**Kick-off: palm-sized bench mini centrifuge**

Molecular biology labs want a small centrifuge at each workplace to spin droplets down in microtubes between pipetting steps. It runs at one fixed speed. We plan 30,000 a year.

**Capacity**
- Eight 1.5 or 2 mL snap-cap tubes: 10.8 mm body, 13 mm rim, 39 mm long, up to 3 g filled.
- Also single 0.5 and 0.2 mL tubes, and four strips of eight 0.2 mL tubes at 9 mm pitch.
- At least 1,800 × g at the tip of a 1.5 mL tube.

**Bench and use**
- Closed and unplugged: within 190 × 190 × 140 mm. At most 0.7 kg, without any separate supply.
- Opens with one finger, at no more than 5 N, without sliding on a dry bench. The lid opens at least 80° and, from half open upward, stays open by itself.
- The user can see the tubes during a run, and can tell from the front that it is running.
- At most 50 dB(A) at 1 m, with opposite tubes differing by up to 0.1 g.
- About 20 half-minute runs a working day for five years.

**Safety**
- Drive power is cut before the front of the lid has risen 3 mm, and the rotor is at rest within 10 s of opening.
- Anything that comes loose at speed stays inside the closed unit.

**Surroundings**
- 100 to 240 V mains, European sockets first. 5 to 40 °C.
- If one 2 mL tube leaks during a run, the liquid must not reach the electrics.
- Whatever holds the tubes comes off without tools, and stands mild detergent and wiping with 70% ethanol. The outside is wiped with a damp cloth.

Processes, materials and suppliers are open.

# The design

**What 1,800 × g means for the rotor**

Eight 13 mm rims must sit side by side round a hub. With their centres 18.5 mm from the axis, neighbours are 2 × 18.5 × sin 22.5° = 14.2 mm apart, which leaves about 1 mm between the tilted rims.

I compare two ways to hold the tubes. Swinging holders would lay each tube flat, but need eight pivots, each loaded with more than 60 N. A fixed-angle rotor is one piece. At 36° the tip of a 1.5 mL tube reaches 18.5 + 37.8 × sin 36° = 40.7 mm. At 7000 rpm (733 rad/s) that gives 0.0407 × 733² / 9.81 = 2,230 × g, or 2,010 with the speed 5% low. At 25° the same slow unit would give only 1,700, so I take 36°.

A 3 g tube has its centre of mass near 30 mm and pulls with 0.003 × 0.030 × 733² = 48 N. That load sizes the rotor. It is glass-filled nylon (PA6-GF30), with a ring under its dish that backs each tube 9 to 14 mm below the rim.

Strips need a second rotor: two wings with 16 holes each at 9 mm pitch. Single small tubes use polypropylene sleeves that hang in the 11 mm holes. The strip rotor's corners pass about 5 mm from the lid and so set the dome's shoulder.

**Turning it: motor straight underneath**

A motor beside the rotor would lower the unit, but adds a belt and a second pair of bearings. The height limit doesn't ask for that, so the rotor sits on the motor's shaft.

The duty is 20 × 250 × 5 = 25,000 runs of 30 s, about 210 hours. A brushless motor would outlast that but needs a controller. A brushed 385 motor suits the duty, and it brakes itself when a resistor is put across it. Rated 9500 rpm at 12 V, it would turn at about 7600 rpm unloaded on 9.6 V, and air drag brings it to 7000. It draws about 9.6 × 0.35 = 3.4 W. A trimmer, reached through the base, sets the speed.

A supply inside the housing would put mains under a deck that gets wet. A bought plug-in supply delivers 12 V at up to 2 A instead, and the board steps it down. From 24 V, a failed step-down could drive the motor toward 19,000 rpm; 12 V caps it near 9500.

**Changing rotors without a tool**

A nut on top would need turning and could be left loose. I use a snap post: a 10° cone centres the hub without play, two flats drive it, and two clips hold it down. Spinning throws the clips outward, into the lock. The cone enters a hub from below only, so a rotor can't go on upside down.

The post belongs to an acetal seat moulded over a turned brass insert. Two opposite M2.5 set screws hold the insert on the 2.3 mm shaft.

**Keeping 0.1 g from shaking the bench**

A 0.1 g difference makes 0.0001 × 0.030 × 733² = 1.6 N, turning 117 times a second, in a unit that weighs 4.9 N. Bolted rigidly, the motor would pass all of that to the housing.

So it hangs in a bracket of 1.5 mm zinc-plated steel on four soft rubber isolators, with 1.5 mm of travel to rubber-faced stops. The bracket's feet lie 20 mm below its crown, level with the motor's middle. The 16 mm washers under the isolators are wider than the bracket's 14 mm holes, so torn rubber can't drop the motor.

**A lid that stops the rotor**

A solenoid could lock the lid until the rotor rests, but needs a timer or speed sensing. The brief allows 10 s, so I cut the power and brake.

A sprung acetal lifter stands in the trough that takes the lid's lip. The closing lid pushes it down 5 mm, and its arm presses a changeover microswitch under the deck. Opening reverses this: the contact leaves the supply and puts the brake resistor across the motor. The same lifter raises the released lid off the latch.

The latch is one acetal piece with a 28 × 7 mm button and two noses that enter eyes in the lip. Its spring gives about 1.3 N at rest and 2 N pressed.

The lid is clear polycarbonate, 2.2 mm thick, for sight and toughness. A spring presses one hinge knuckle on an O-ring with about 23 N, and that friction holds the lid. Heels behind the knuckles stop it at 95°. A blue lamp behind a front window, wired across the motor, shows that the rotor is driven.

**Where a spill goes**

The deck is dished round a collar 3.5 mm high, and the seat's spinning skirt overhangs that collar. Up to its top the dish holds about π × (41.5² − 23.3²) × 3.5 = 13 mL, against 2 mL from one tube. Spray on the front of the lid runs into the trough, which falls 17° to the front and drains through the lamp's window. What drips through the latch slots lands in a dammed bay in the base with two drain slots, in front of the board. The lamp's slot is closed by a clear polycarbonate pane, as spray could otherwise follow the lamp's leads to the board. The slot grips only the pane's sides, so a tab on the pane is pressed on a 3 mm post under the deck.

At the back, spray runs out over the rim. A ledge with a gutter catches it above the switch and the socket, and falls 3° to lead it past them. The opening lid's heels swing down to 31.4 mm above the bench. With its middle at 23 mm, the switch would end 1 mm below them; at 19 mm it ends at 26.5, which leaves 31.4 − 26.5 = 4.9 mm for the ledge. The ledge reaches 83 mm back from the axis, and the rocker under it 81.6.

**Making 30,000 a year**

- **Plastic pieces:** injection moulded. Housing and base are ABS. The housing has 2.2 mm walls, 1° draft, and slides for the front openings, the back cut-outs with the underside of their ledge, and the hinge bores.
- **Rotors:** the mould halves shut off inside the slanted holes, so no angled cores are needed. This asks for short holes.
- **Rubber:** isolators and feet are moulded; the feet's barbs are undercuts that strip off.
- **Bracket:** a progressive die.
- **Insert:** turned in one chucking, so that bore and spigot run true.
- **Springs:** coiled from stainless wire.
- **Board:** FR4, etched, placed and reflowed.
- **Bought:** motor, switches, socket, supply, lamp, hinge pin, O-ring, spacers, washers and screws.

**Order of assembly**

1. Lamp pane into its slot in the upturned housing, with its tab pressed on the post. Isolators into the bracket, then the motor and its two screws. This unit goes on the upturned housing's bosses, with washers and screws.
2. Latch with its spring, then sleeves, washers and screws.
3. Lifter, rocker switch, socket, and the board with its microswitch and lamp.
4. Rotor seat on the shaft; tighten the set screws through the holes in its skirt.
5. Lifter spring, then the base with its feet and four screws.
6. Rotor, then lid, O-ring, hinge spring and pin. Trim the speed and test the interlock.

**Check against the brief**

- **Capacity:** met; eight tubes, sleeves for both small sizes, 32 strip places.
- **1,800 × g:** met; 2,230, and 2,010 at 5% low speed. Nothing regulates the speed, so each unit must be trimmed.
- **Size:** met; 160 wide, 167 deep from button to heels, 123 mm high.
- **Mass:** met; about 0.5 kg.
- **Button:** about 3.3 N at its peak, under 5 N. Not sliding needs a friction coefficient of 3.3 / 4.9 = 0.67 at the feet, which is a thin margin; to be tested.
- **Lid:** opens 95°, met. Holding from half open is to be tested, as it rests on rubber friction.
- **Visibility:** met, by the clear lid and the lamp.
- **Noise and 0.1 g imbalance:** to be tested. I expect the last critical speed near 4000 rpm. Nothing cuts the drive on gross imbalance, so users must load opposite pairs. A lone 3 g tube pulls with 48 N and could walk the 4.9 N unit off the bench. A guard against that is missed: the board needs a vibration switch that cuts the drive, and its place, circuit and threshold have to be worked out by test.
- **Life:** to be tested, the motor's brushes first.
- **Power cut within 3 mm:** expected at about 1.5 mm; to be tested with switch tolerances.
- **Rest within 10 s:** about 5 s estimated; to be tested. The lid isn't locked meanwhile, as there is no solenoid, so fingers can reach a turning rotor. That hazard stays open: it has to be worked out against IEC 61010-2-020 before release, and if the standard asks for a lock, the solenoid must go in.
- **Containment:** missed, as the rotor is too weak for a failed step-down. A loose tube carries ½ × 0.003 × 22² = 0.7 J. To be tested, with a broken rotor too. With 2 mL of dense liquid I estimate 27 MPa in the rotor against 30 allowed, so overspeed tests come first. If the step-down fails, the 12 V supply caps the motor near 9500 rpm, where the rotor would see 27 × (9500 / 7000)² = 50 MPa. The rotor must be strengthened for that speed; thicker sections or a stronger material have to be worked out. The strip rotor's stress at 9500 rpm isn't shown yet and must be calculated too.
- **Mains:** met; the supply takes 100 to 240 V and has a European plug.
- **Temperature:** to be tested at 5 and 40 °C.
- **Leak:** to be tested with water, above all at the back, where spray runs out over the rim onto the ledge above the switch and the socket, and round the lamp's pane. Only the tubes are sealed.
- **Cleaning:** rotors and sleeves come off by hand, met. The nylon's fit after detergent and ethanol is to be tested. Solvents can craze the lid, so it gets only a damp cloth.

**Open points**

The model below still lacks these, and each holds up its release:

- cut-out for lone tubes
- stronger rotor
- lid lock, unless IEC 61010-2-020 allows doing without one

design.py (build123d, millimetres) builds the pieces and their assembly, and ends with product, the parts list, where each made piece names the folder of its shop programs. Its other words: bodies: what moves as one, the first standing still; joins: how the copies of a body hold; joints: a tree, each at 0 in the pose drawn; after: joints that move first; holds_by: the pair that keeps a setting, or hand, or load; loose: taken away before the rest moves; stops: copies that meet at the end of a range; loops: pins that close a linkage; followers: pushed along until they touch; springs: their two ends; cables: drawn only; order: each copy with the way it comes from, and how far; show: about six seconds of the product at work; comes_out: pulls right out; along: threaded on before the wire is fixed; beside: lies by the product; tube: a soft hose that may be pinched shut; limbs: a latch, tab or flap that bends as part of its piece; yearly: how many are made in a year; spec: the ratings, loads, sizes and flows of such a product; harnesses: wires and cables with their ends, holds and runs, cut to length. Part 1 of 2:

FILE: design.py
import math
from functools import cache

from build123d import *


WALL, DRAFT, PLAY = 2.2, 1, 0.3

# Housing; profiles are (radius, height), side views (y, height)
SKIRT_Z = 6
SKIRT = (80, SKIRT_Z), (78.6, 30), (75.5, 54)
HINGE_Y, HINGE_Z, LUG_R = 72.5, 43, 3.5
RIM = (-78, 46.8), (0, 52.8), (HINGE_Y, HINGE_Z + LUG_R)
DECK_Z, DISH_Z, DISH_R, DISH_FLOOR_R = 65, 60.5, 44.5, 41.5  # the dish clears 2 mL tubes
DECK_SIDE = (57.5, DECK_Z), (69.8, 56), (70.8, 28)
DECK_BLENDS, DISH_BLENDS = (14, 5), (2, 3)
COLLAR_R, COLLAR_Z, COLLAR_WALL = 23.3, 64, 1.5  # keeps spills off the motor
DECK_BACK, BACK_W = 66.5, 60
BACK_Y = HINGE_Y + LUG_R
TROUGH_R, TROUGH_GAP = 74.4, 0.8  # takes the lid's lip and drains out through the square window
KERB_R, KERB_T, KERB_H, KERB_W = 71.5, 1, 1.5, 56  # dams the three slots off from the trough
BUTTON_W, BUTTON_H, BUTTON_Z = 28, 7, 20
WINDOW_W, WINDOW_Z = 6, 37.5
EYE_X, EYE_Z, EYE_R, WINDOW_TILT = 20, 39, 5, 9
SLOT_TOP = 46
ROCKER_X, SOCKET_X, PANEL_Z = 12, -15, 19
LEDGE_Y, LEDGE_Z, LEDGE_W, LEDGE_T, LEDGE_KERB, LEDGE_FALL = 83, 29.2, 52, 1.5, 1.4, 3  # between the open lid's heels and the switch
BOSS_D, PILOT, SCREW_HOLE = 6.6, 2.5, 3.3  # for 2.9 tapping screws
BIG_BOSS_D, BIG_PILOT, RIB_T = 7, 2.9, 2  # for 3.5 tapping screws
CASE_SCREWS, CASE_SCREW_Z = [(x, y) for x in (-50, 50) for y in (-29, 29)], 47

# Lid, drawn shut
DOME = (76.8, 42), (74, 79), (41, 123), (0, 123)  # poles of a Bezier curve
LIP_IN, LIP_OUT, LIP_Z, LIP_SLOPE = 71.9, 74, 35.5, 17
LID_BACK, LID_GAP = HINGE_Y - 3, 0.4  # inside of the flat back, and its gap over the lugs
KNUCKLE_X, KNUCKLE_W, HEEL_L, HEEL_T = 19.3, 12, 11, 2.2
GUSSET_T, GUSSET_H = 2.4, 26
PIN_D, PIN_TIGHT, PIN_PLAY = 3, 0.03, 0.2  # a stock pin; the knurl that holds it is not drawn
RING_CORD, RING_GAP = 1.5, 1.25  # an O-ring beside one knuckle keeps the lid where it is left
HINGE_SPRING_D, HINGE_SPRING_L, HINGE_WIRE = 5.2, 9, 0.8  # presses that knuckle on the ring, whatever the mouldings' sizes
POCKET_Z, LUG_W, KNUCKLE_IN, KNUCKLE_OUT = HINGE_Z - LUG_R - 0.7, 4.5, KNUCKLE_X - KNUCKLE_W / 2, KNUCKLE_X + KNUCKLE_W / 2
HINGE_SPRING_X = KNUCKLE_IN - HINGE_SPRING_L
POCKETS = (-KNUCKLE_OUT - 0.5, 0.5 - KNUCKLE_IN), (0.5 - KNUCKLE_IN + LUG_W, HINGE_SPRING_X - LUG_W), (HINGE_SPRING_X, KNUCKLE_OUT + RING_GAP)
LID_OPEN, LID_STOP = 51, 95

# Lifter: it raises the released lid off the latch, and its arm works the lid switch under the deck
LIFTER_X, LIFTER_Y, LIFT, LIFTER_SPARE = 35.5, -63.6, 5, 0.4
LIFTER_D, LIFTER_HOLE, LIFTER_SHANK, LIFTER_TAIL, FLANGE_D, FLANGE_T, LIFTER_WIRE = 2.4, 2.8, 3.6, 20, 4.8, 2, 0.4
ARM_W, ARM_T, ARM_STEP, ARM_L = 3, 2, 7, 15.5
WELL_D, WELL_BORE, WELL_Z = 6.4, 3.6, 22  # a hollow post of the base, which carries its spring and drains it

# Latch
STROKE, LATCH_T = 3, 2.7
LATCH_Z = EYE_Z + 0.2
BUTTON_FRONT, BUTTON_CORNER, BUTTON_BACK = -83.5, -80.5, -72.5
NOSE_TIP, NOSE_W, NOSE_RISE, RAIL_W = 73.9, 8, 0.45, 9.4
TONGUE_W, TONGUE_Z, TONGUE_GAP = 26, 26, 8
GUIDE_X, GUIDE_Y, GUIDE_PAD, NOSE_Y, KNEE_Y, BAR_Y, BAR_W = 23.5, -53, 14, -65.5, -49, -43, 5
PEG_W, PEG_L, SPRING_L, SPRING_D, SPRING_WIRE = 2.7, 20, 16, 5.2, 0.4
SLEEVE_D, SLEEVE_BORE, WASHER_D, WASHER_T = 6, 3.2, 9, 0.8  # M3 spacers and ISO 7093 washers
SPRING_Z, GUIDE_L, GUIDE_PAD_X = LATCH_Z + LATCH_T / 2, LATCH_T + PLAY, EYE_X + (GUIDE_PAD - RAIL_W) / 2
GUIDES, GUIDE_Z = [(-GUIDE_X, GUIDE_Y), (GUIDE_X, GUIDE_Y)], LATCH_Z - PLAY / 2

# Base and feet
BASE_Z, BASE_T, BASE_R, BASE_TOP, BASE_BOSS_D, SINK_D = 3.5, 2, 77.1, 10, 10.4, 6.6
VENTS, VENT_R, VENT_L, VENT_W = 16, 26, 18, 2.5
DAM_Y, DAM_W, DRAINS, DRAIN = -57, 101, [(-18, -66), (18, -66)], (16, 4)  # the bay under the slots runs off to the bench
FOOT_D, FOOT_R = 13, 66
FEET, STEM_D, BARB_D = 4, 5, 6.6

# Motor and its mounts
MOTOR_Z, MOTOR_D, MOTOR_L, MOTOR_BOSS = 70, 27.7, 37.8, 10
MOTOR_SCREW_X, MOTOR_SCREW_HOLE, MOTOR_TAB_X, MOTOR_TAB_L = 8, 2.8, 9, 5
SHAFT_D, SHAFT_L, SHAFT_PLAY, MOTOR_THREAD_L = 2.3, 12, 0.01, 3
SHEET, BEND_R, HAT_W, HAT_SPAN, HAT_DROP = 1.5, 1.5, 20, 31, 20
PAD_W, PAD_FROM, PAD_TO, PAD_R = 46, 21, 41, 2
MOUNT_X, MOUNT_Y, MOUNT_HOLE, MOUNT_D, MOUNT_HUB = 31, 13, 14, 17, 8.6
MOUNT_WALL, MOUNT_LIP, MOUNT_DROP, MOUNT_WEB, MOUNT_ROOM, MOUNT_TIGHT = 1, 1.5, 7, 0.9, 1.5, 0.2  # the room is the free travel each way
KEEPER_D, KEEPER_BORE, KEEPER_T = 16, 4.3, 1.2  # penny washers, wider than the bracket's holes
MOUNTS = [(x, y) for x in (-MOUNT_X, MOUNT_X) for y in (-MOUNT_Y, MOUNT_Y)]
MOUNT_Z = MOTOR_Z - HAT_DROP + SHEET / 2
KEEPER_Z = MOUNT_Z - MOUNT_DROP - MOUNT_ROOM

# Rotor seat and rotors; heights count from the underside of a seated hub
HUB_Z, SHOULDER = 84, -0.8  # the hub bears on the post's cone and stays clear of the shoulder
SEAT_CONE = (29, -20.5), (21.5, -6), (11, -3.6), (10.8, SHOULDER)
SEAT_ROOM = (8.6, SHOULDER - WALL), (8.8, -5.2), (20.2, -7.8), (26.7, -20.5)
INSERT_D, INSERT_L, INSERT_Z = 8, 9, MOTOR_Z + SHAFT_L - HUB_Z  # the shaft's end meets the seat and sets its height
INSERT_BOSS_D, SPIGOT_D, SPIGOT_L, INSERT_CHAMFER, GROOVE_D, GROOVE_W, GROOVE_Z = 10.4, 5, 4.5, 0.3, 4.2, 1.5, -3.5
SET_D, SET_L, SET_Z, KEY_HOLE = 2.5, 3, -8.7, 2.8  # two set screws, opposite for balance, reached through the cone
POST_D, POST_TAPER, POST_BORE, POST_FLATS, FLAT_PLAY, POST_LEAD = 18, 10, 11, 12.4, 0.15, 1
CLIP_W, CLIP_H, CLIP_T, CLIP_SLIT, CLIP_SWING, STOP_D = 5.5, 15.5, 1.6, 1.1, 5.4, 3.4
BARB, CLIP_PRESET = 1.1, 0.4  # the barbs press the hub down on the cone
HUB_R, HUB_TOP_R, HUB_H = 10.6, 8.5, 11  # bevelled to clear the caps' thumb tabs
PLACES, TUBE_ANGLE, TUBE_R, TUBE_Z = 8, 36, 18.5, 14
HOLE_D, HOLE_LEAD, HOLE_L, SPOT_D = 11, 0.5, 16, 13.6  # tube 1.5 hole
ROTOR_TOP, DISH_T = 19, 3.4
ROTOR_SKIRT = (29, ROTOR_TOP), (30.6, 15.8), (43.3, 6.3), (43.2, 4.6)
ROTOR_UNDER = (41.8, 4.6), (31.7, 12.1), (31.6, 6), (28.6, 6), (28.4, 13.5)  # a ring that backs the tubes; its foot runs unbroken outside the holes
VALLEY_R = 26.5  # where the dish's underside turns toward that ring
SADDLE_IN, SADDLE_OUT, SADDLE_Z = 17.4, 19.2, 2.5  # a second ring, which guides them from inside
STRIP_L, STRIP_FLAT, STRIP_T, STRIP_Z, STRIP_BOSS = 73, 30, 2, -2.7, 26
WING_W, WING_ANGLE, WING_R = 20, 35, 6
STRIP_PITCH, STRIP_HOLE, STRIP_MOUTH, STRIP_LEAD = 9, 6.1, 6.9, 0.45  # 0.2 mL strips, pitch 9
TUBE_D, TUBE_RIM_D, TUBE_RIM_T, TUBE_L, TUBE_CONE = 10.8, 13, 1.2, 39, 18  # tube 1.5

# Electrics
SUPPLY_VOLTS, MOTOR_VOLTS, MOTOR_AMPS, RPM = 12, 9.6, 0.35, 7000
BOARD_Z, BOARD_T, BOARD_FRONT, BOARD_BACK, BOARD_R = 23.4, 1.6, -56, -21, 76  # it lies behind all that a spill can reach
BOARD_SIDE = (42, BOARD_BACK), (42, -36), (62, BOARD_FRONT)
BOARD_SCREWS, BOARD_HOLE, SWITCH_HOLE, LAMP_HOLE = [(-50.5, -51), (50.5, -51)], 3.7, 1.6, 0.9
BOARD_POST, BOARD_POST_W = (27.8, -29), 6  # housing and base trap the board between them beside the lid switch
SWITCH_Y, SWITCH_PINS, LEVER_Y, LEVER_Z, LEVER_L, LEVER_LIFT, LEVER_T = -31.3, (8, -0.8, -8), 8.6, 10.5, 30, 12.5, 0.3
TRIMMER, TRIMMER_HOLE = (-11.5, -27.5), 4  # the speed is set through the base
LAMP_D, LAMP_Y, LAMP_Z, LAMP_REACH, LAMP_PINS = 3, -53, 38.7, 9, (-1.27, 1.27)
PANE_R, PANE_T, PANE_Z, PANE_TIGHT = 70.1, 2, 34, 0.04  # closes the lamp's slot, about flush with the deck's side
PANE_POST_D, PANE_POST_Y, PANE_TAB_Z = 3, -62, 43.5  # the post that holds the pane by its tab, above lamp and latch
ROCKER_CUT, ROCKER_TABS, ROCKER_DEPTH, ROCKER_TILT, ROCKER_Z, TAB_T, TAB_W = (19.2, 13), (0, 7), 20, 10, 1, 0.8, 4.8
SOCKET_D, SOCKET_FLATS, SOCKET_L, SOCKET_DEPTH, SOCKET_TAGS = 12, 11, 14, 18.5, (0, -4, 4)  # 5.5 x 2.1 barrel
PLUG_IN, PLUG_L, SUPPLY, SUPPLY_RELIEF = 9.5, 24, (72, 44, 31), 8

# Inside the power switch: a sprung plunger in the rocker's stem throws the contact blade over centre
PLUNGER_D, PLUNGER_L, PLUNGER_BORE, PLUNGER_TRAVEL, ROCKER_STEM_D, ROCKER_STEM_L = 3, 2.65, 3.1, 0.4, 4.5, 7
CLICK_WIRE, CLICK_FREE, CLICK_L, CLICK_RATE = 0.4, 6.8, 4.5, 2.4
BLADE_Z, BLADE_T, BLADE_W, BLADE_TONGUE, BLADE_BEAD, BLADE_ARM = -9, 0.5, 2.4, 3.5, 1.2, 5
CRADLE_W, CONTACT_L, BLADE_PLAY = 2, 3.4, 0.06

UP = Align.CENTER, Align.CENTER, Align.MIN
DOWN = Align.CENTER, Align.CENTER, Align.MAX
FAR = 100  # past everything
HINGE = Axis((0, HINGE_Y, HINGE_Z), (-1, 0, 0))
BACK = Pos(0, BACK_Y, HINGE_Z) * Rot(DRAFT - 90, 0, 0) * Pos(0, HINGE_Z - PANEL_Z)  # z points out of the back panel
TUBE_SEATS = [Rot(0, 0, 360 * (k + 0.5) / PLACES) * Pos(0, TUBE_R, TUBE_Z) * Rot(TUBE_ANGLE, 0, 0) for k in range(PLACES)]
LIFTER_TIP = LIP_Z + (LIFTER_Y + LIP_OUT) * math.tan(math.radians(LIP_SLOPE)) + LIFT
LIFTER_Z = LIFTER_TIP - LIFT - TROUGH_GAP - WALL - FLANGE_D / 2 * math.tan(math.radians(LIP_SLOPE))  # its flange meets the trough's floor
LIFTER_SPRING_L = LIFTER_Z - FLANGE_T - WELL_Z
LEVER_TOP = BOARD_Z + BOARD_T + LEVER_Z + LEVER_L * math.sin(math.radians(LEVER_LIFT)) + LEVER_T / 2
BLADE_TILT = math.degrees(math.asin((ROCKER_Z - BLADE_Z) * math.sin(math.radians(ROCKER_TILT)) / BLADE_TONGUE)) - ROCKER_TILT
BLADE_SWING = BLADE_ARM * math.sin(math.radians(BLADE_TILT)) + BLADE_T / 2  # down to the case's floor, and up to the contact
ROCKER_OFF, BLADE_OFF = Pos(0, 0, ROCKER_Z) * Rot(0, -ROCKER_TILT, 0), Pos(0, 0, BLADE_Z) * Rot(0, BLADE_TILT, 0)
PLUNGER_REACH = ((BLADE_OFF * Pos(0, 0, BLADE_TONGUE)).position - ROCKER_OFF.position).length
WINGS = [Rot(0, 0, turn) * Pos(0, STRIP_FLAT / 2, STRIP_Z + STRIP_T) * Rot(WING_ANGLE, 0, 0) for turn in (0, 180)]


def tan(degrees):
    return math.tan(math.radians(degrees))


def turned(*points, blends=None):
    """A profile turned about z; blends gives the radius at some of its corners."""
    with BuildPart() as body:
        with BuildSketch(Plane.XZ) as profile:
            Polygon(*points, align=None)
            for corner, radius in (blends or {}).items():
                fillet(profile.vertices().sort_by_distance((*corner, 0))[0], radius)
        revolve(axis=Axis.Z)
    return body.part


def across(width, *points):
    """A side view, extruded along x."""
    with BuildPart() as body:
        with BuildSketch(Plane.YZ):
            Polygon(*points, align=None)
        extrude(amount=width / 2, both=True)
    return body.part


def block(x, y, z, width, depth, height):
    """A drafted block that stands on z, or hangs from it if its height is negative."""
    with BuildPart() as body:
        with BuildSketch(Plane.XY.offset(z)):
            with Locations((x, y)):
                Rectangle(width, depth)
        extrude(amount=abs(height), dir=(0, 0, math.copysign(1, height)), taper=DRAFT)
    return body.part


def rod(d, z0, z1, draft=0.5):
    """A round boss or core pin, d across at z0 and wider toward z1."""
    return turned((0, z0), (d / 2, z0), (d / 2 + abs(z1 - z0) * tan(draft), z1), (0, z1))


def ring(outside, bore, length):
    return turned((bore / 2, 0), (outside / 2, 0), (outside / 2, length), (bore / 2, length))


def under_rim(drop=0, lift=0):
    """All that lies under the rim, which is highest at the sides; lift raises its back end."""
    with BuildPart() as body:
        with BuildSketch(Plane.YZ):
            with BuildLine():
                rim = ThreePointArc(*[(y, z - drop + lift * k / 2) for k, (y, z) in enumerate(RIM)])
                Polyline(rim @ 1, (FAR, (rim @ 1).Y), (FAR, -FAR), (-FAR, -FAR), (-FAR, (rim @ 0).Y), rim @ 0)
            make_face()
        extrude(amount=FAR, both=True)
    return body.part


def over_lip(drop=0):
    """All that lies over the sloping edge of the lid's lip."""
    return across(2 * FAR, *[(y, LIP_Z - drop + (y + LIP_OUT) * tan(LIP_SLOPE)) for y in (-FAR, FAR)], (-FAR, FAR))


def behind(y):
    """All that lies behind a drafted flat, which passes y at the height of the hinge."""
    return across(2 * FAR, *[(y - h * tan(DRAFT), HINGE_Z + h) for h in (-FAR, FAR)], (FAR, HINGE_Z + FAR), (FAR, HINGE_Z - FAR))


@cache
def housing_form(t=0):
    """The housing's outer form, or the room inside a wall of thickness t."""
    top, edge, foot = DECK_SIDE
    top, edge, foot = (top[0] - t / 3, top[1] - t), (edge[0] - t, edge[1] - t / 2), (foot[0] - t, foot[1])
    dish = (DISH_FLOOR_R + t / 3, DISH_Z - t), (DISH_R + t / 3, DECK_Z - t)
    collar = COLLAR_R - (COLLAR_WALL if t else 0)
    with BuildPart() as deck:
        add(turned((0, COLLAR_Z + t), (collar, COLLAR_Z + t), (collar + 0.2, DISH_Z - t), *dish, top, edge, foot, (0, foot[1]),
                   blends={top: DECK_BLENDS[0] - t, edge: DECK_BLENDS[1] - t, dish[0]: DISH_BLENDS[0] + t, dish[1]: DISH_BLENDS[1] - t}))
        add(behind(DECK_BACK - t), mode=Mode.SUBTRACT)
    with BuildPart() as trough:
        add(rod(2 * (TROUGH_R + 2 * t), LIP_Z - 5, DECK_Z, DRAFT))
        add(over_lip(TROUGH_GAP + t), mode=Mode.INTERSECT)
        with BuildPart(mode=Mode.SUBTRACT):  # leaves the kerb
            add(rod(2 * (KERB_R - t), SLOT_TOP, SKIRT_Z, DRAFT))
            add(block(0, -KERB_R, TONGUE_Z, KERB_W, 20, 20), mode=Mode.INTERSECT)
            add(over_lip(TROUGH_GAP - KERB_H + t), mode=Mode.SUBTRACT)
    with BuildPart() as form:
        with BuildSketch(Plane.XZ):
            with BuildLine():
                side = ThreePointArc(*[(r - t, z) for r, z in SKIRT])
                Polyline(side @ 1, (0, SKIRT[-1][1]), (0, SKIRT_Z), side @ 0)
            make_face()
        revolve(axis=Axis.Z)
        add(block(0, BACK_Y, SKIRT_Z, BACK_W + 2 * (HINGE_Z - SKIRT_Z) * tan(DRAFT) - 2 * t, 30, DECK_Z))  # back panel
        add(behind(BACK_Y - t), mode=Mode.SUBTRACT)
        add(under_rim(t), mode=Mode.INTERSECT)
        add(trough.part, mode=Mode.SUBTRACT)
        add(deck.part)
        if t:
            add(block(0, DECK_BACK - t + 10, POCKET_Z - t + 20, BACK_W - t - 1, 20.3, -20), mode=Mode.SUBTRACT)  # floor under the hinge
        else:
            fillet(form.edges().filter_by(Axis.X).sort_by_distance((0, BACK_Y, HINGE_Z + LUG_R))[0], LUG_R - 0.1)
            for left, right in POCKETS:
                with BuildPart(mode=Mode.SUBTRACT):  # leaves four lugs
                    add(block((left + right) / 2, HINGE_Y, POCKET_Z + 10, right - left + 0.2, 20, -10))
                    add(behind(DECK_BACK), mode=Mode.INTERSECT)
    return form.part


def arch(width, z0, z1):
    """A front view with a round top and drafted sides."""
    with BuildSketch() as outline:
        with BuildLine():
            spring, flare = z1 - width / 2, (z1 - width / 2 - z0) * tan(DRAFT)
            crown = ThreePointArc((-width / 2, spring), (0, z1 - 0.1), (width / 2, spring))
            Polyline(crown @ 1, (width / 2 + flare, z0), (-width / 2 - flare, z0), crown @ 0)
        make_face()
    return outline.sketch


def front_openings():
    """The button's slot and the three windows."""
    with BuildPart() as openings:
        with BuildSketch(Plane.XZ.offset(TROUGH_R - 0.6)):
            with Locations((0, BUTTON_Z)):
                RectangleRounded(BUTTON_W + 2 * PLAY, BUTTON_H + 2 * PLAY, 1)
            with Locations((0, WINDOW_Z)):
                Rectangle(WINDOW_W, WINDOW_W)
        extrude(amount=FAR / 2, taper=-DRAFT)
        with BuildPart():
            with BuildSketch(Plane.XZ.offset(DECK_BACK)):
                with Locations(*[Location((side * EYE_X, EYE_Z - 0.2), side * WINDOW_TILT) for side in (-1, 1)]):
                    add(half_round(EYE_R - 0.2))
            extrude(amount=FAR / 2, taper=-DRAFT)
            add(rod(2 * TROUGH_R - 1, SKIRT_Z, DECK_Z, 0), mode=Mode.SUBTRACT)
    return openings.part


def half_round(radius):
    with BuildSketch() as outline:
        Circle(radius)
        split(bisect_by=Plane.ZX)
    return outline.sketch


def back_openings():
    """Cut-outs for the rocker switch and the DC socket"""
    with BuildPart() as openings:
        with BuildSketch(Plane(BACK).offset(-WALL - 1)):
            with Locations((SOCKET_X, 0)):
                Circle(SOCKET_D / 2 + 0.1)
                Rectangle(2 * SOCKET_D, SOCKET_FLATS + 0.2, mode=Mode.INTERSECT)
            with Locations((ROCKER_X, 0)):
                Rectangle(ROCKER_CUT[0] + 0.2, ROCKER_CUT[1])
        extrude(amount=FAR / 2, dir=(0, 1, 0))
    return openings.part


def drip_ledge():
    """A gutter over the switch and the socket. It falls toward the socket's side and ends beyond it."""
    root, kerb = BACK_Y - 1, LEDGE_Y - LEDGE_T
    gutter = across(LEDGE_W, (root, -LEDGE_T - (LEDGE_Y - root) * tan(DRAFT)), (LEDGE_Y, -LEDGE_T), (LEDGE_Y, LEDGE_KERB),
                    (kerb + 0.1, LEDGE_KERB), (kerb, 0), (root, 0))
    return Pos(0, 0, LEDGE_Z) * Rot(0, -LEDGE_FALL, 0) * gutter


def pin_bore(d):
    return Pos(0, HINGE_Y, HINGE_Z) * Rot(0, 90, 0) * Solid.make_cylinder(d / 2, 2 * FAR, Plane.XY.offset(-FAR))


def ribs(span, end, root):
    """A cross of ribs that grows from root; their ends make a shoulder."""
    with BuildPart() as cross:
        with PolarLocations(0, 2, 45, 180):
            add(block(0, 0, root, span + 2 * abs(root - end) * tan(DRAFT), RIB_T, end - root))
    return cross.part


@cache
def make_housing():
    guide_top, dish = GUIDE_Z + GUIDE_L, DISH_Z - WALL / 2
    bosses = [(CASE_SCREWS, BOSS_D, PILOT, CASE_SCREW_Z), (GUIDES, BOSS_D, PILOT, guide_top),
              (MOUNTS, BIG_BOSS_D, BIG_PILOT, KEEPER_Z), (BOARD_SCREWS, BIG_BOSS_D, BIG_PILOT, BOARD_Z + BOARD_T)]
    with BuildPart() as inside:
        with Locations(*GUIDES):
            add(ribs(WASHER_D + 2, guide_top, DECK_Z))
        with Locations(*MOUNTS):  # the narrow ribs hold the isolator's hub, the wide ones are its upper stop
            add(ribs(MOUNT_HUB, MOUNT_Z - MOUNT_DROP + MOUNT_WEB, dish))
            add(ribs(MOUNT_D, MOUNT_Z + SHEET / 2 + MOUNT_LIP + MOUNT_ROOM, dish))
        with Locations(BOARD_POST):
            add(ribs(BOARD_POST_W, BOARD_Z + BOARD_T, dish))
        for places, d, pilot, end in bosses:
            with Locations(*places):
                add(rod(d, end, DECK_Z))
                add(rod(pilot, end, DECK_Z, -0.5), mode=Mode.SUBTRACT)
        fork_y, fork_z = LIFTER_Y + ARM_STEP - 1, LIFTER_Z + 0.5  # keeps the lifter's arm over the switch
        add(block(LIFTER_X, fork_y, DECK_Z, ARM_W + 5.5, 8, fork_z - DECK_Z))
        add(block(LIFTER_X, fork_y, fork_z - 1, ARM_W + 1, 10, DECK_Z), mode=Mode.SUBTRACT)
        add(block(0, BAR_Y + SPRING_L + 1, DISH_Z, 14, 2.8, SPRING_Z - 4 - DISH_Z))  # backs the latch spring
        add(block(0, BAR_Y + SPRING_L, SPRING_Z - 5, PEG_W + 3 * PLAY, 10, 5 + GUIDE_L / 2), mode=Mode.SUBTRACT)
        with Locations((0, PANE_POST_Y)):
            add(rod(PANE_POST_D, PANE_TAB_Z, DECK_Z))
        add(housing_form(), mode=Mode.INTERSECT)
    with BuildPart() as slots:  # for the latch's noses and the lamp
        with BuildSketch(Plane.XZ.offset(60)):
            with Locations((-EYE_X, 0), (EYE_X, 0)):
                add(arch(RAIL_W + 1, TONGUE_Z, SLOT_TOP))
        extrude(amount=15)
        add(block(0, -KERB_R, TONGUE_Z, WINDOW_W + 1, 10, SLOT_TOP - TONGUE_Z))
        add(rod(2 * (KERB_R - KERB_T), SLOT_TOP + 1, SKIRT_Z, DRAFT), mode=Mode.INTERSECT)
    with BuildPart() as housing:
        add(housing_form())
        add(housing_form(WALL), mode=Mode.SUBTRACT)
        add([inside.part, drip_ledge()])
        for opening in (slots.part, front_openings(), back_openings(), pin_bore(PIN_D - PIN_TIGHT)):
            add(opening, mode=Mode.SUBTRACT)
        with Locations((LIFTER_X, LIFTER_Y, LIFTER_Z)):
            Cylinder(LIFTER_HOLE / 2, LIFTER_TIP - LIFTER_Z, align=UP, mode=Mode.SUBTRACT)
    return housing.part


def dome(t=0):
    """The lid's outer form, or the room inside a wall of thickness t."""
    with BuildPart() as body:
        with BuildSketch(Plane.XZ):
            with BuildLine():
                curve = Bezier(*[(r - t * a, z - t * b) for (r, z), (a, b) in zip(DOME, ((1, 0), (1, 0.5), (0.5, 1), (0, 1)))])
                Polyline(curve @ 1, (0, DOME[0][1]), curve @ 0)
            make_face()
        revolve(axis=Axis.Z)
        add(rod(2 * (DOME[0][0] - t), DOME[0][1], 0, 0))
        add(behind(LID_BACK + WALL - t), mode=Mode.SUBTRACT)
    return body.part


def lid_eyes():
    with BuildPart() as eyes:
        with BuildSketch(Plane.XZ.offset(DECK_BACK - 1)):
            with Locations((-EYE_X, EYE_Z), (EYE_X, EYE_Z)):
                add(half_round(EYE_R))
        extrude(amount=FAR / 2)
    return eyes.part


def heel_underside(y):
    """Its height at y behind the hinge; it lands flat on the back panel at LID_STOP."""
    turn = math.radians(LID_STOP + DRAFT)
    return HINGE_Z + (LUG_R + 0.03 - y * math.cos(turn)) / math.sin(turn)


@cache
def make_lid():
    seam = RIM[0][1]
    heel_z = [heel_underside(y) for y in (LUG_R, HEEL_L)]
    with BuildPart() as knuckle:
        with BuildSketch(Plane.YZ):
            with BuildLine():
                eye = ThreePointArc((LID_BACK + 0.1, HINGE_Z), (HINGE_Y + 0.2, HINGE_Z - 3.1), (BACK_Y - 0.1, HINGE_Z))
                Polyline(eye @ 1, (BACK_Y, heel_z[0]), (HINGE_Y + HEEL_L, heel_z[1]), (HINGE_Y + HEEL_L, heel_z[1] + HEEL_T),
                         (LID_BACK, heel_z[1] + HEEL_T), eye @ 0)
            make_face()
        extrude(amount=KNUCKLE_W / 2, both=True)
    with BuildPart() as gusset:  # carries the heel's load into the dome
        root = heel_z[1] + HEEL_T
        add(across(2 * GUSSET_T, (DECK_BACK - 10, root - 0.3), (HINGE_Y + HEEL_L - 1, root - 0.3), (DECK_BACK - 10, root + GUSSET_H)))
        add(block(0, DECK_BACK, root - 1, GUSSET_T - 0.1, 30, GUSSET_H + 2), mode=Mode.INTERSECT)
    with BuildPart() as lip:
        add(rod(2 * LIP_OUT - 0.2, LIP_Z - 2, RIM[1][1] + 1))
        add(over_lip(), mode=Mode.INTERSECT)
        add(under_rim(lift=LID_GAP), mode=Mode.INTERSECT)
    with BuildPart() as room:
        add(dome(WALL))
        add(rod(2 * (LIP_IN - (DOME[-1][1] - seam) * tan(DRAFT)), DOME[-1][1], 0, DRAFT), mode=Mode.INTERSECT)
    with BuildPart() as lid:
        add(dome())
        add(under_rim(lift=LID_GAP), mode=Mode.SUBTRACT)
        add(lip.part)
        with Locations(*[(x + side * (KNUCKLE_W - GUSSET_T) / 2, 0) for x in (-KNUCKLE_X, KNUCKLE_X) for side in (-1, 1)]):
            add(gusset.part)
        add(room.part, mode=Mode.SUBTRACT)
        with Locations((-KNUCKLE_X, 0), (KNUCKLE_X, 0)):
            add(knuckle.part)
        add([lid_eyes(), pin_bore(PIN_D + PIN_PLAY)], mode=Mode.SUBTRACT)
    return lid.part


def make_lifter():
    """Its shank ends its travel on the base's post. The arm climbs to the switch, so that drips run back to the post."""
    pin, tip, shank, pad = LIFTER_D / 2, LIFTER_TIP - LIFTER_Z, LIFT + LIFTER_SPARE - LIFTER_SPRING_L - FLANGE_T, LEVER_TOP - LIFTER_Z
    flange, climb = FLANGE_D / 2, (ARM_STEP - FLANGE_D / 2) * tan(LIP_SLOPE)
    with BuildPart() as lifter:
        add(turned((0, -LIFTER_TAIL), (0.4, -LIFTER_TAIL), (pin, 2 - LIFTER_TAIL), (pin, shank), (LIFTER_SHANK / 2, shank), (LIFTER_SHANK / 2, -FLANGE_T),
                   (flange, -FLANGE_T), (flange, 0), (pin, 0), (pin, tip), (0, tip), blends={(pin, tip): 0.6}))
        add(across(ARM_W, (0, -FLANGE_T), (flange + 0.5, -FLANGE_T), (ARM_STEP + ARM_T, climb - 1.5), (ARM_STEP + ARM_T, pad), (ARM_L, pad),
                   (ARM_L, pad + ARM_T), (ARM_STEP, pad + ARM_T), (ARM_STEP, climb), (flange, 0), (0, 0)))
    return lifter.part


def make_hinge_spring():
    return ring(HINGE_SPRING_D, HINGE_SPRING_D - 2 * HINGE_WIRE, HINGE_SPRING_L)


def make_lifter_spring():
    return ring(FLANGE_D, FLANGE_D - 2 * LIFTER_WIRE, LIFTER_SPRING_L)


def latch_underside():
    """The side view of the tongue's underside, from the button up to the bar."""
    return (BUTTON_BACK + 0.5, BUTTON_Z + BUTTON_H / 2 - 1), (BUTTON_BACK + 0.6, TONGUE_Z), (KNEE_Y - LATCH_Z + TONGUE_Z, TONGUE_Z), (KNEE_Y, LATCH_Z), (BAR_Y - 1, LATCH_Z)


def button_plan(inset):
    with BuildSketch() as plan:
        with BuildLine():
            half = BUTTON_W / 2 - inset
            face = ThreePointArc((-half, BUTTON_CORNER + inset), (0, BUTTON_FRONT + inset), (half, BUTTON_CORNER + inset))
            Polyline(face @ 1, (half, BUTTON_BACK - inset), (-half, BUTTON_BACK - inset), face @ 0)
        make_face()
        fillet(plan.vertices().group_by(Axis.Y)[0], 2.5 - inset)
    return plan.sketch


@cache
def make_latch():
    under = latch_underside()
    bottom, top, knee = BUTTON_Z - BUTTON_H / 2, BUTTON_Z + BUTTON_H / 2, LATCH_T * tan(22.5)
    front = under[0][0] - LATCH_T
    with BuildPart() as tongue:
        add(across(2 * TONGUE_W, *under, (BAR_Y - 1, LATCH_Z + LATCH_T), (KNEE_Y - knee, LATCH_Z + LATCH_T),
                   (under[2][0] - knee, TONGUE_Z + LATCH_T), (front + 0.1, TONGUE_Z + LATCH_T), (front, under[0][1])))
        add(block(0, -60, bottom, TONGUE_W, 50, 30), mode=Mode.INTERSECT)
        add(block(0, BUTTON_BACK + 21.5, LATCH_Z + 5, TONGUE_GAP, 40, -25), mode=Mode.SUBTRACT)  # clears the lamp
    with BuildPart() as noses:  # a 45 degree ramp on top, and a self-locking wedge underneath
        with BuildSketch(Plane.XZ.offset(-NOSE_Y)):
            with Locations((-EYE_X, 0), (EYE_X, 0)):
                add(arch(NOSE_W, LATCH_Z - 1, LATCH_Z + NOSE_W / 2))
        extrude(amount=20)
        tip = LATCH_Z + NOSE_RISE
        add(turned((0, LATCH_Z), (LIP_IN, LATCH_Z), (NOSE_TIP, tip), (NOSE_TIP, tip + 0.5), (NOSE_TIP - 5, tip + 5.5), (0, tip + 5.5)), mode=Mode.INTERSECT)
    with BuildPart() as latch:
        for z, inset in ((bottom, 1), (bottom + 1, 0.15), (top - 1, 0), (top, 0.8)):
            with BuildSketch(Plane.XY.offset(z)):
                add(button_plan(inset))
        loft(ruled=True)
        with BuildSketch(Plane.XY.offset(bottom)):
            add(button_plan(WALL))
        extrude(amount=BUTTON_H - WALL, taper=DRAFT, mode=Mode.SUBTRACT)
        add(block(0, BUTTON_FRONT, top + 0.1, 1, 12, -0.4), mode=Mode.SUBTRACT)  # a line down the middle
        with Locations((0, BUTTON_FRONT + 0.9, top - 1)):
            Sphere(1.2)  # pip for the finger
        with BuildSketch(Plane.XY.offset(LATCH_Z)):
            with Locations((0, BAR_Y - BAR_W / 2)):
                Rectangle(2 * EYE_X, BAR_W)
            with Locations((-EYE_X, BAR_Y), (EYE_X, BAR_Y)):
                RectangleRounded(RAIL_W, BAR_Y - NOSE_Y + 1, 0.6, align=(Align.CENTER, Align.MAX))
            with Locations(*[(x, GUIDE_Y - STROKE / 2) for x in (-GUIDE_PAD_X, GUIDE_PAD_X)]):
                RectangleRounded(GUIDE_PAD, SLEEVE_D + 2 * STROKE, 2)
            with Locations((0, BAR_Y + PEG_L / 2)):
                Rectangle(PEG_W, PEG_L)
        extrude(amount=LATCH_T)
        add([tongue.part, noses.part])
        with BuildSketch(Plane.XY.offset(LATCH_Z)):  # the slots' ends are the stops
            with Locations(*[(x, y - STROKE / 2) for x, y in GUIDES]):
                SlotOverall(SLEEVE_D + STROKE + 0.1, SLEEVE_D + PLAY, rotation=90)
        extrude(amount=NOSE_W, mode=Mode.SUBTRACT)
    return latch.part


def make_latch_spring():
    return ring(SPRING_D, SPRING_D - 2 * SPRING_WIRE, SPRING_L)


def base_plan(radius):
    with BuildSketch() as plan:
        Circle(radius)
        with Locations((0, BACK_Y)):
            Rectangle(BACK_W - 4 + 2 * (radius - BASE_R), 30)
        split(bisect_by=Plane.XZ.offset(BASE_R - radius - BACK_Y + WALL))
    return plan.sketch


def make_base():
    floor = BASE_Z + BASE_T
    with BuildPart() as base:
        for mode, sections in ((Mode.ADD, ((BASE_Z, -BASE_T), (floor, 0), (BASE_TOP, 0.15))), (Mode.SUBTRACT, ((floor, -2.8), (floor + 1, -1.8), (BASE_TOP, -1.7)))):
            for z, grow in sections:
                with BuildSketch(Plane.XY.offset(z)):
                    add(base_plan(BASE_R + grow))
            loft(ruled=True, mode=mode)
        with Locations(*CASE_SCREWS):
            add(rod(BASE_BOSS_D, CASE_SCREW_Z, floor, DRAFT))
            add([rod(SINK_D, CASE_SCREW_Z - WALL, BASE_Z, DRAFT), rod(SCREW_HOLE, CASE_SCREW_Z, BASE_Z, 0)], mode=Mode.SUBTRACT)
        with Locations(BOARD_POST):
            add(ribs(BOARD_POST_W, BOARD_Z - 0.1, floor))
        add(block(0, DAM_Y, floor, DAM_W, 1.4, BASE_TOP - floor))
        with Locations((LIFTER_X, LIFTER_Y)):
            add(rod(WELL_D, WELL_Z, floor, DRAFT))
            add([rod(WELL_BORE, WELL_Z - WALL, BASE_Z), rod(LIFTER_HOLE, WELL_Z, BASE_Z, 0), rod(LIFTER_HOLE, WELL_Z - 0.5, WELL_Z, 30)], mode=Mode.SUBTRACT)
        with BuildSketch(Plane.XY.offset(BASE_Z)):
            with Locations(*DRAINS):
                SlotOverall(*DRAIN)
            with PolarLocations(VENT_R, VENTS):
                SlotOverall(VENT_L, VENT_W)
            with PolarLocations(FOOT_R, FEET):
                Circle(STEM_D / 2)
            with Locations(TRIMMER):
                Circle(TRIMMER_HOLE / 2)
        extrude(amount=BASE_T, mode=Mode.SUBTRACT)
    return base.part


def make_foot():
    stem, top = STEM_D / 2, BASE_Z + BASE_T
    return turned((0, 0), (FOOT_D / 2 - 0.5, 0), (FOOT_D / 2, BASE_Z), (stem, BASE_Z), (stem, top), (BARB_D / 2, top), (BARB_D / 2, top + 0.6), (1.5, top + 4), (0, top + 4),
                  blends={(FOOT_D / 2 - 0.5, 0): 0.8})


def make_motor_bracket():
    """A hat section along y; the motor hangs under its crown."""
    leg, foot = HAT_SPAN / 2 + SHEET / 2, SHEET / 2 - HAT_DROP
    with BuildPart() as bracket:
        with BuildSketch(Plane.YZ):
            with BuildLine():
                FilletPolyline((-PAD_TO, foot), (-leg, foot), (-leg, SHEET / 2), (leg, SHEET / 2), (leg, foot), (PAD_TO, foot), radius=BEND_R + SHEET / 2)
            trace(line_width=SHEET)
        extrude(amount=PAD_W / 2, both=True)
        with BuildSketch() as plan:
            Rectangle(HAT_W, 2 * PAD_TO)
            with GridLocations(0, PAD_FROM + PAD_TO, 1, 2):
                Rectangle(PAD_W, PAD_TO - PAD_FROM)
            fillet(plan.vertices(), PAD_R)
            Circle(MOTOR_BOSS / 2 + 0.05, mode=Mode.SUBTRACT)
            with GridLocations(0, 2 * MOTOR_SCREW_X, 1, 2):
                Circle(MOTOR_SCREW_HOLE / 2, mode=Mode.SUBTRACT)
            with GridLocations(2 * MOUNT_Y, 2 * MOUNT_X, 2, 2):
                Circle(MOUNT_HOLE / 2, mode=Mode.SUBTRACT)
        extrude(amount=FAR, both=True, mode=Mode.INTERSECT)
    return bracket.part


def make_isolator():
    """The bracket rides on a thin tube, which gives sideways, and a flat web, which gives up and down: 1.5 N/mm each way.
    Either rotor passes its last critical speed near 4000 rpm. The tube's foot lands on the washer as the lower stop."""
    tube, bore, grip, web = MOUNT_HOLE / 2, MOUNT_HOLE / 2 - MOUNT_WALL, (BIG_BOSS_D - MOUNT_TIGHT) / 2, MOUNT_WEB - MOUNT_DROP
    top, foot = SHEET / 2 + MOUNT_LIP, KEEPER_Z - MOUNT_Z
    collar = (MOUNT_D / 2, top), (MOUNT_D / 2, SHEET / 2), (tube, SHEET / 2)
    return turned((bore, top), *collar, *[(r, -z) for r, z in reversed(collar)], (tube, -top), (tube, -MOUNT_DROP), (MOUNT_HUB / 2, -MOUNT_DROP),
                  (MOUNT_HUB / 2, foot), (grip, foot), (grip, web), (bore, web))


def post_cone(z0, z1):
    """The cone that the post and the rotors' bores share. It enters a hub from the underside only."""
    return rod(POST_D - 2 * z1 * tan(POST_TAPER), z1, z0, POST_TAPER)


def make_rotor_insert():
    """Slips on the motor's shaft; a groove and a knurl key its spigot in the seat. The knurl is not drawn"""
    with BuildPart() as insert:
        with Locations((0, 0, INSERT_Z)):
            Cylinder(SPIGOT_D / 2, SPIGOT_L, align=DOWN)
        chamfer(insert.edges().sort_by(Axis.Z)[-1], INSERT_CHAMFER)
        with Locations((0, 0, INSERT_Z - SPIGOT_L)):
            Cylinder(INSERT_D / 2, INSERT_L - SPIGOT_L, align=DOWN)
        Hole((SHAFT_D + SHAFT_PLAY) / 2)
        with Locations((0, 0, GROOVE_Z - GROOVE_W)):
            add(ring(2 * INSERT_D, GROOVE_D, GROOVE_W), mode=Mode.SUBTRACT)
        add(cross_hole(SET_D), mode=Mode.SUBTRACT)
    return insert.part


def cross_hole(d):
    return Solid.make_cylinder(d / 2, 2 * FAR, Plane((0, -FAR, SET_Z), z_dir=(0, 1, 0)))


@cache
def make_rotor_seat():
    face, back, post_h = POST_FLATS / 2, POST_FLATS / 2 - CLIP_T, HUB_H - 1
    crest, crest_z = face + FLAT_PLAY + BARB, HUB_H - CLIP_PRESET + BARB
    neck = BARB + FLAT_PLAY + 0.25
    with BuildPart() as clip:  # its barb has a 45 degree underside and a 30 degree lead-in
        add(across(2 * CLIP_W, (back, SHOULDER), (face, SHOULDER), (crest - neck, crest_z - neck), (crest, crest_z), (crest, crest_z + 0.6),
                   (crest - (CLIP_H - crest_z - 0.6) * tan(30), CLIP_H), (back + 0.15, CLIP_H)))
        add(block(0, 0, SHOULDER, CLIP_W, 2 * POST_D, 2 * CLIP_H), mode=Mode.INTERSECT)
    with BuildPart() as post:
        add(post_cone(SHOULDER, post_h))
        chamfer(post.edges().sort_by(Axis.Z)[-1], POST_LEAD / 2)
        add(block(0, 0, SHOULDER, 2 * POST_D, POST_FLATS + 0.1, CLIP_H), mode=Mode.INTERSECT)  # two driving flats
        add([rod(POST_BORE, SHOULDER, HUB_H), block(0, 0, HUB_H, CLIP_W + 2 * CLIP_SLIT + 0.4, POST_D, SHOULDER - HUB_H)], mode=Mode.SUBTRACT)
    with BuildPart() as seat:
        add(turned(*SEAT_CONE, (0, SHOULDER), (0, SEAT_ROOM[0][1]), *SEAT_ROOM, blends={SEAT_CONE[1]: 1}))
        add(rod(INSERT_BOSS_D, INSERT_Z - SPIGOT_L, SEAT_ROOM[0][1]))
        add([make_rotor_insert(), rod(SHAFT_D + 1, INSERT_Z - INSERT_L, INSERT_Z, 0), cross_hole(KEY_HOLE)], mode=Mode.SUBTRACT)
        add(turned((0, SHOULDER), (back - 1, SHOULDER), (STOP_D / 2 + 0.15, 1), (STOP_D / 2, CLIP_H), (0, CLIP_H)))  # stops pinched clips, and takes the sprue
        add(post.part)
        with PolarLocations(0, 2):
            add(clip.part)
    return seat.part


def rotor_bore():
    flat = POST_FLATS / 2 + FLAT_PLAY
    side = (flat, HUB_H), (flat + 0.1, 2 * POST_LEAD), (flat + 0.1 + POST_LEAD, 0)
    with BuildPart() as bore:
        add(post_cone(0, HUB_H))
        add(across(2 * POST_D, *side, *[(-y, z) for y, z in reversed(side)]), mode=Mode.INTERSECT)
    return bore.part


def dish_z(r, depth=0):
    """Height of the rotor's dish, which stands square to the tubes."""
    return TUBE_Z + (r - TUBE_R) * tan(TUBE_ANGLE) + (0.3 - depth) / math.cos(math.radians(TUBE_ANGLE))


def tube_hole():
    return turned((0, -HOLE_L), (HOLE_D / 2, -HOLE_L), (HOLE_D / 2, -HOLE_LEAD), (HOLE_D / 2 + HOLE_LEAD, 0), (SPOT_D / 2, 0), (SPOT_D / 2 + 1.5, 1.5), (0, 1.5))


@cache
def make_rotor():
    mouth = TUBE_R + (ROTOR_TOP - dish_z(TUBE_R)) / tan(TUBE_ANGLE)
    valley = dish_z(VALLEY_R, DISH_T)
    saddle = (SADDLE_OUT, dish_z(SADDLE_OUT, DISH_T)), (SADDLE_OUT - 0.15, SADDLE_Z), (SADDLE_IN + 0.15, SADDLE_Z), (SADDLE_IN, dish_z(SADDLE_IN, DISH_T))
    with BuildPart() as rotor:
        add(turned((0, HUB_H), (HUB_TOP_R, HUB_H), (HUB_R, dish_z(HUB_R)), (mouth, ROTOR_TOP), *ROTOR_SKIRT, *ROTOR_UNDER,
                   (VALLEY_R + 0.7, valley), (VALLEY_R, valley), *saddle, (HUB_R + 0.1, dish_z(HUB_R, DISH_T)), (HUB_R, 0), (0, 0),
                   blends={ROTOR_SKIRT[0]: 1.2, ROTOR_SKIRT[1]: 3, ROTOR_SKIRT[2]: 1, (mouth, ROTOR_TOP): 1.5}))
        add(rotor_bore(), mode=Mode.SUBTRACT)
        with Locations(*TUBE_SEATS):
            add(tube_hole(), mode=Mode.SUBTRACT)
    return rotor.part


def strip_holes():
    """The sixteen holes of one wing, in the wing's own frame."""
    with BuildPart() as holes:
        with Locations((0, WING_W / 2)):
            with GridLocations(STRIP_PITCH, STRIP_PITCH, 8, 2):
                add(turned((0, -STRIP_T), (STRIP_HOLE / 2, -STRIP_T), (STRIP_HOLE / 2, -STRIP_LEAD), (STRIP_MOUTH / 2, 0), (0, 0)))
    return holes.part


def make_strip_rotor():
    with BuildPart() as wing:
        with BuildSketch() as plan:
            Rectangle(STRIP_L, WING_W, align=(Align.CENTER, Align.MIN))
            fillet(plan.vertices().group_by(Axis.Y)[-1], WING_R)
        extrude(amount=-STRIP_T)
        add(strip_holes(), mode=Mode.SUBTRACT)
    heel = (WINGS[0] * Pos(0, 0, -STRIP_T)).position
    half = (STRIP_FLAT / 2, STRIP_Z + STRIP_T), (heel.Y, heel.Z), (heel.Y - (heel.Z - STRIP_Z) / tan(WING_ANGLE), STRIP_Z)
    with BuildPart() as rotor:
        add(across(STRIP_L, *half, *[(-y, z) for y, z in reversed(half)]))
        with Locations(*WINGS):
            add(wing.part)
        with BuildSketch(Plane.XY.offset(STRIP_Z + STRIP_T)):
            RectangleRounded(STRIP_BOSS, STRIP_BOSS, 5)
        extrude(amount=STRIP_T + 0.7, taper=DRAFT)
        add(rod(2 * HUB_TOP_R + 1, HUB_H, 0, POST_TAPER))
        add([rod(2 * SEAT_CONE[2][0] + 1, 0, STRIP_Z), rotor_bore()], mode=Mode.SUBTRACT)
    return rotor.part


def adapter(mouth, end, length):
    """A sleeve that hangs in the rotor like a 1.5 mL tube."""
    return turned((mouth / 2 + 0.5, TUBE_RIM_T), (TUBE_RIM_D / 2, TUBE_RIM_T), (TUBE_RIM_D / 2, 0), (TUBE_D / 2, 0), (TUBE_D / 2 - length * tan(0.6), -length),
                  (end / 2, -length), (mouth / 2, TUBE_RIM_T - 0.5))


def make_large_adapter():
    return adapter(8.3, 8, 16)  # tube 0.5 hole


def make_small_adapter():
    return adapter(6.2, 6.2 - 2 * 12.2 * tan(8.5), 11.5)  # tube 0.2 hole, a 17 degree cone


def make_lamp_pane():
    """A clear wedge in the lamp's slot, whose draft it shares. Its tab is pressed on a post of the housing."""
    with BuildPart() as pane:
        add(block(0, -KERB_R, PANE_Z, WINDOW_W + 1 + PANE_TIGHT - 2 * (PANE_Z - TONGUE_Z) * tan(DRAFT), 10, SLOT_TOP - PANE_Z))
        add(rod(2 * PANE_R, SLOT_TOP + 1, SKIRT_Z, DRAFT), mode=Mode.INTERSECT)
        add(rod(2 * (PANE_R - PANE_T), SLOT_TOP + 1, SKIRT_Z, DRAFT), mode=Mode.SUBTRACT)
        add(block(0, PANE_POST_Y - 2, PANE_TAB_Z, 2 * PANE_POST_D, 10, PANE_T))
        with Locations((0, PANE_POST_Y)):
            add(rod(PANE_POST_D - PANE_TIGHT, PANE_TAB_Z, DECK_Z), mode=Mode.SUBTRACT)
    return pane.part


def make_board():
    with BuildPart() as board:
        with BuildSketch():
            Polygon(*[(-x, y) for x, y in BOARD_SIDE], *reversed(BOARD_SIDE), align=None)
            Circle(BOARD_R, mode=Mode.INTERSECT)
            with Locations(*BOARD_SCREWS):
                Circle(BOARD_HOLE / 2, mode=Mode.SUBTRACT)
            with Locations(*[(LIFTER_X, SWITCH_Y + y) for y in SWITCH_PINS]):
                Circle(SWITCH_HOLE / 2, mode=Mode.SUBTRACT)
            with Locations(*[(x, LAMP_Y) for x in LAMP_PINS]):
                Circle(LAMP_HOLE / 2, mode=Mode.SUBTRACT)
        extrude(amount=BOARD_T)
    return board.part

# Bought parts

def make_tube():
    tip, knee, cap = TUBE_RIM_T - TUBE_L, TUBE_RIM_T - TUBE_L + TUBE_CONE, TUBE_RIM_T + 1
    with BuildPart() as tube:
        add(turned((0, tip), (1.8, tip), (5.3, knee), (TUBE_D / 2, 0), (TUBE_RIM_D / 2, 0), (TUBE_RIM_D / 2, TUBE_RIM_T), (6.2, TUBE_RIM_T), (6.2, cap), (0, cap), blends={(1.8, tip): 1.8}))
        with BuildSketch(Plane.XY.offset(TUBE_RIM_T - 0.2)):  # the cap's hinge and thumb tab
            with Locations((0, TUBE_RIM_D / 2 - 1)):
                RectangleRounded(7.5, 7, 2)
            with Locations((0, -TUBE_RIM_D / 2)):
                RectangleRounded(5, 4, 1.8)
        extrude(amount=1.2)
        add(turned((0, tip + 1), (1.1, tip + 1), (4.4, knee), (4.5, TUBE_RIM_T), (0, TUBE_RIM_T)), mode=Mode.SUBTRACT)
    return tube.part


def make_motor():
    with BuildPart() as motor:
        add(turned((0, -3), (SHAFT_D / 2 + 0.02, -3), (SHAFT_D / 2 + 0.02, 2), (MOTOR_BOSS / 2, 2), (MOTOR_BOSS / 2, 0), (MOTOR_D / 2, 0), (MOTOR_D / 2, -MOTOR_L),
                   (MOTOR_BOSS / 2, -MOTOR_L), (MOTOR_BOSS / 2, -MOTOR_L - 2.5), (0, -MOTOR_L - 2.5), blends={(MOTOR_D / 2, 0): 0.9}))
        with Locations((-MOTOR_TAB_X, 0, -MOTOR_L), (MOTOR_TAB_X, 0, -MOTOR_L)):
            Box(0.4, 2.8, MOTOR_TAB_L, align=DOWN)
        with GridLocations(2 * MOTOR_SCREW_X, 0, 2, 1):
            Hole(1.25, MOTOR_THREAD_L)
    return motor.part


def make_motor_shaft():
    return rod(SHAFT_D, -2.9, SHAFT_L, 0)


def make_lid_switch():
    with BuildPart() as case:
        Box(6.4, 19.8, 10.2, align=UP)
        with Locations(*[(0, y) for y in SWITCH_PINS]):
            Box(1.2, 0.5, 3.5, align=DOWN)
        with Locations(Location((0, LEVER_Y, LEVER_Z), (0, 90, 0))):
            Cylinder(0.65, 3.8, mode=Mode.SUBTRACT)
    return case.part


def make_lid_switch_lever():
    with BuildPart() as lever:
        with Locations(Location((0, LEVER_Y, LEVER_Z), (-LEVER_LIFT, 0, 0))):
            Cylinder(0.6, 3.6, rotation=(0, 90, 0))
            Box(3.6, LEVER_L, LEVER_T, align=(Align.CENTER, Align.MAX, Align.CENTER))
    return lever.part


def make_lamp():
    """It stands on the board by its formed leads and looks out through the middle slot."""
    with BuildPart() as lamp:
        add(turned((0, 0), (1.9, 0), (1.9, 1), (LAMP_D / 2, 1), (LAMP_D / 2, 5.2), (0, 5.2), blends={(LAMP_D / 2, 5.2): 1.4}))
        with BuildSketch(*[Plane.YZ.offset(x) for x in LAMP_PINS]):
            with BuildLine():
                FilletPolyline((0, 0), (0, -LAMP_REACH), (BOARD_Z - 1 - LAMP_Z, -LAMP_REACH), radius=1)
            trace(line_width=0.5)
        extrude(amount=0.25, both=True)
    return lamp.part


def make_power_switch():
    end = ROCKER_CUT[0] / 2 - 0.2
    with BuildPart() as case:
        with BuildSketch():
            RectangleRounded(21, 15, 1)
        extrude(amount=2)
        Box(ROCKER_CUT[0] - 0.3, ROCKER_CUT[1] - 0.3, 12.5, align=DOWN)
        with BuildSketch(Plane.XZ):  # snap wedges
            Polygon((end, -WALL), (end + 0.75, -WALL - 0.4), (end, -8), align=None)
            mirror(about=Plane.YZ)
        extrude(amount=2.8, both=True)
        with Locations((0, 0, BLADE_Z - BLADE_SWING)):
            Box(16.9, 11.3, ROCKER_DEPTH, align=UP, mode=Mode.SUBTRACT)
        with Locations(Location((0, 0, ROCKER_Z), (90, 0, 0))):
            Cylinder(0.65, 12.2, mode=Mode.SUBTRACT)
        add(make_power_terminals(), mode=Mode.SUBTRACT)
    return case.part


def make_power_terminals():
    """The middle one cradles the blade; the outer one is turned over the blade's arm as the fixed contact."""
    middle, outer = ROCKER_TABS
    floor, contact = BLADE_Z - BLADE_SWING, BLADE_Z + BLADE_SWING
    with BuildPart() as terminals:
        for x, top in ((middle, floor), (outer, contact)):
            with Locations((x, 0, top)):
                Box(TAB_T, TAB_W, ROCKER_DEPTH + top, align=DOWN)
        with Locations((outer + (TAB_T - CONTACT_L) / 2, 0, contact)):
            Box(CONTACT_L, TAB_W, TAB_T, align=UP)
        with Locations((middle, 0, floor)):
            Box(CRADLE_W, TAB_W, BLADE_SWING + BLADE_T, align=UP)
        with Locations((middle, 0, BLADE_Z)):
            Box(CRADLE_W, BLADE_W + BLADE_PLAY, CRADLE_W, mode=Mode.SUBTRACT)
        with Locations((middle, 0, BLADE_Z - BLADE_T / 2)):  # notches for the blade's ears
            Box(BLADE_T + BLADE_PLAY, TAB_W, CRADLE_W, align=UP, mode=Mode.SUBTRACT)
    return terminals.part


def make_power_blade():
    """It rocks on two ears; the plunger rides on its tongue's rolled end, and its arm makes the contact."""
    with BuildPart() as blade:
        with BuildSketch(Plane.XZ):
            for x, z in ((0, BLADE_TONGUE), (BLADE_ARM, 0)):
                SlotCenterPoint((x / 2, z / 2), (x, z), BLADE_T)
            with Locations((0, BLADE_TONGUE)):
                Circle(BLADE_BEAD / 2)
        extrude(amount=BLADE_W / 2, both=True)
        Cylinder(BLADE_T / 2, TAB_W, rotation=(90, 0, 0))
    return blade.part
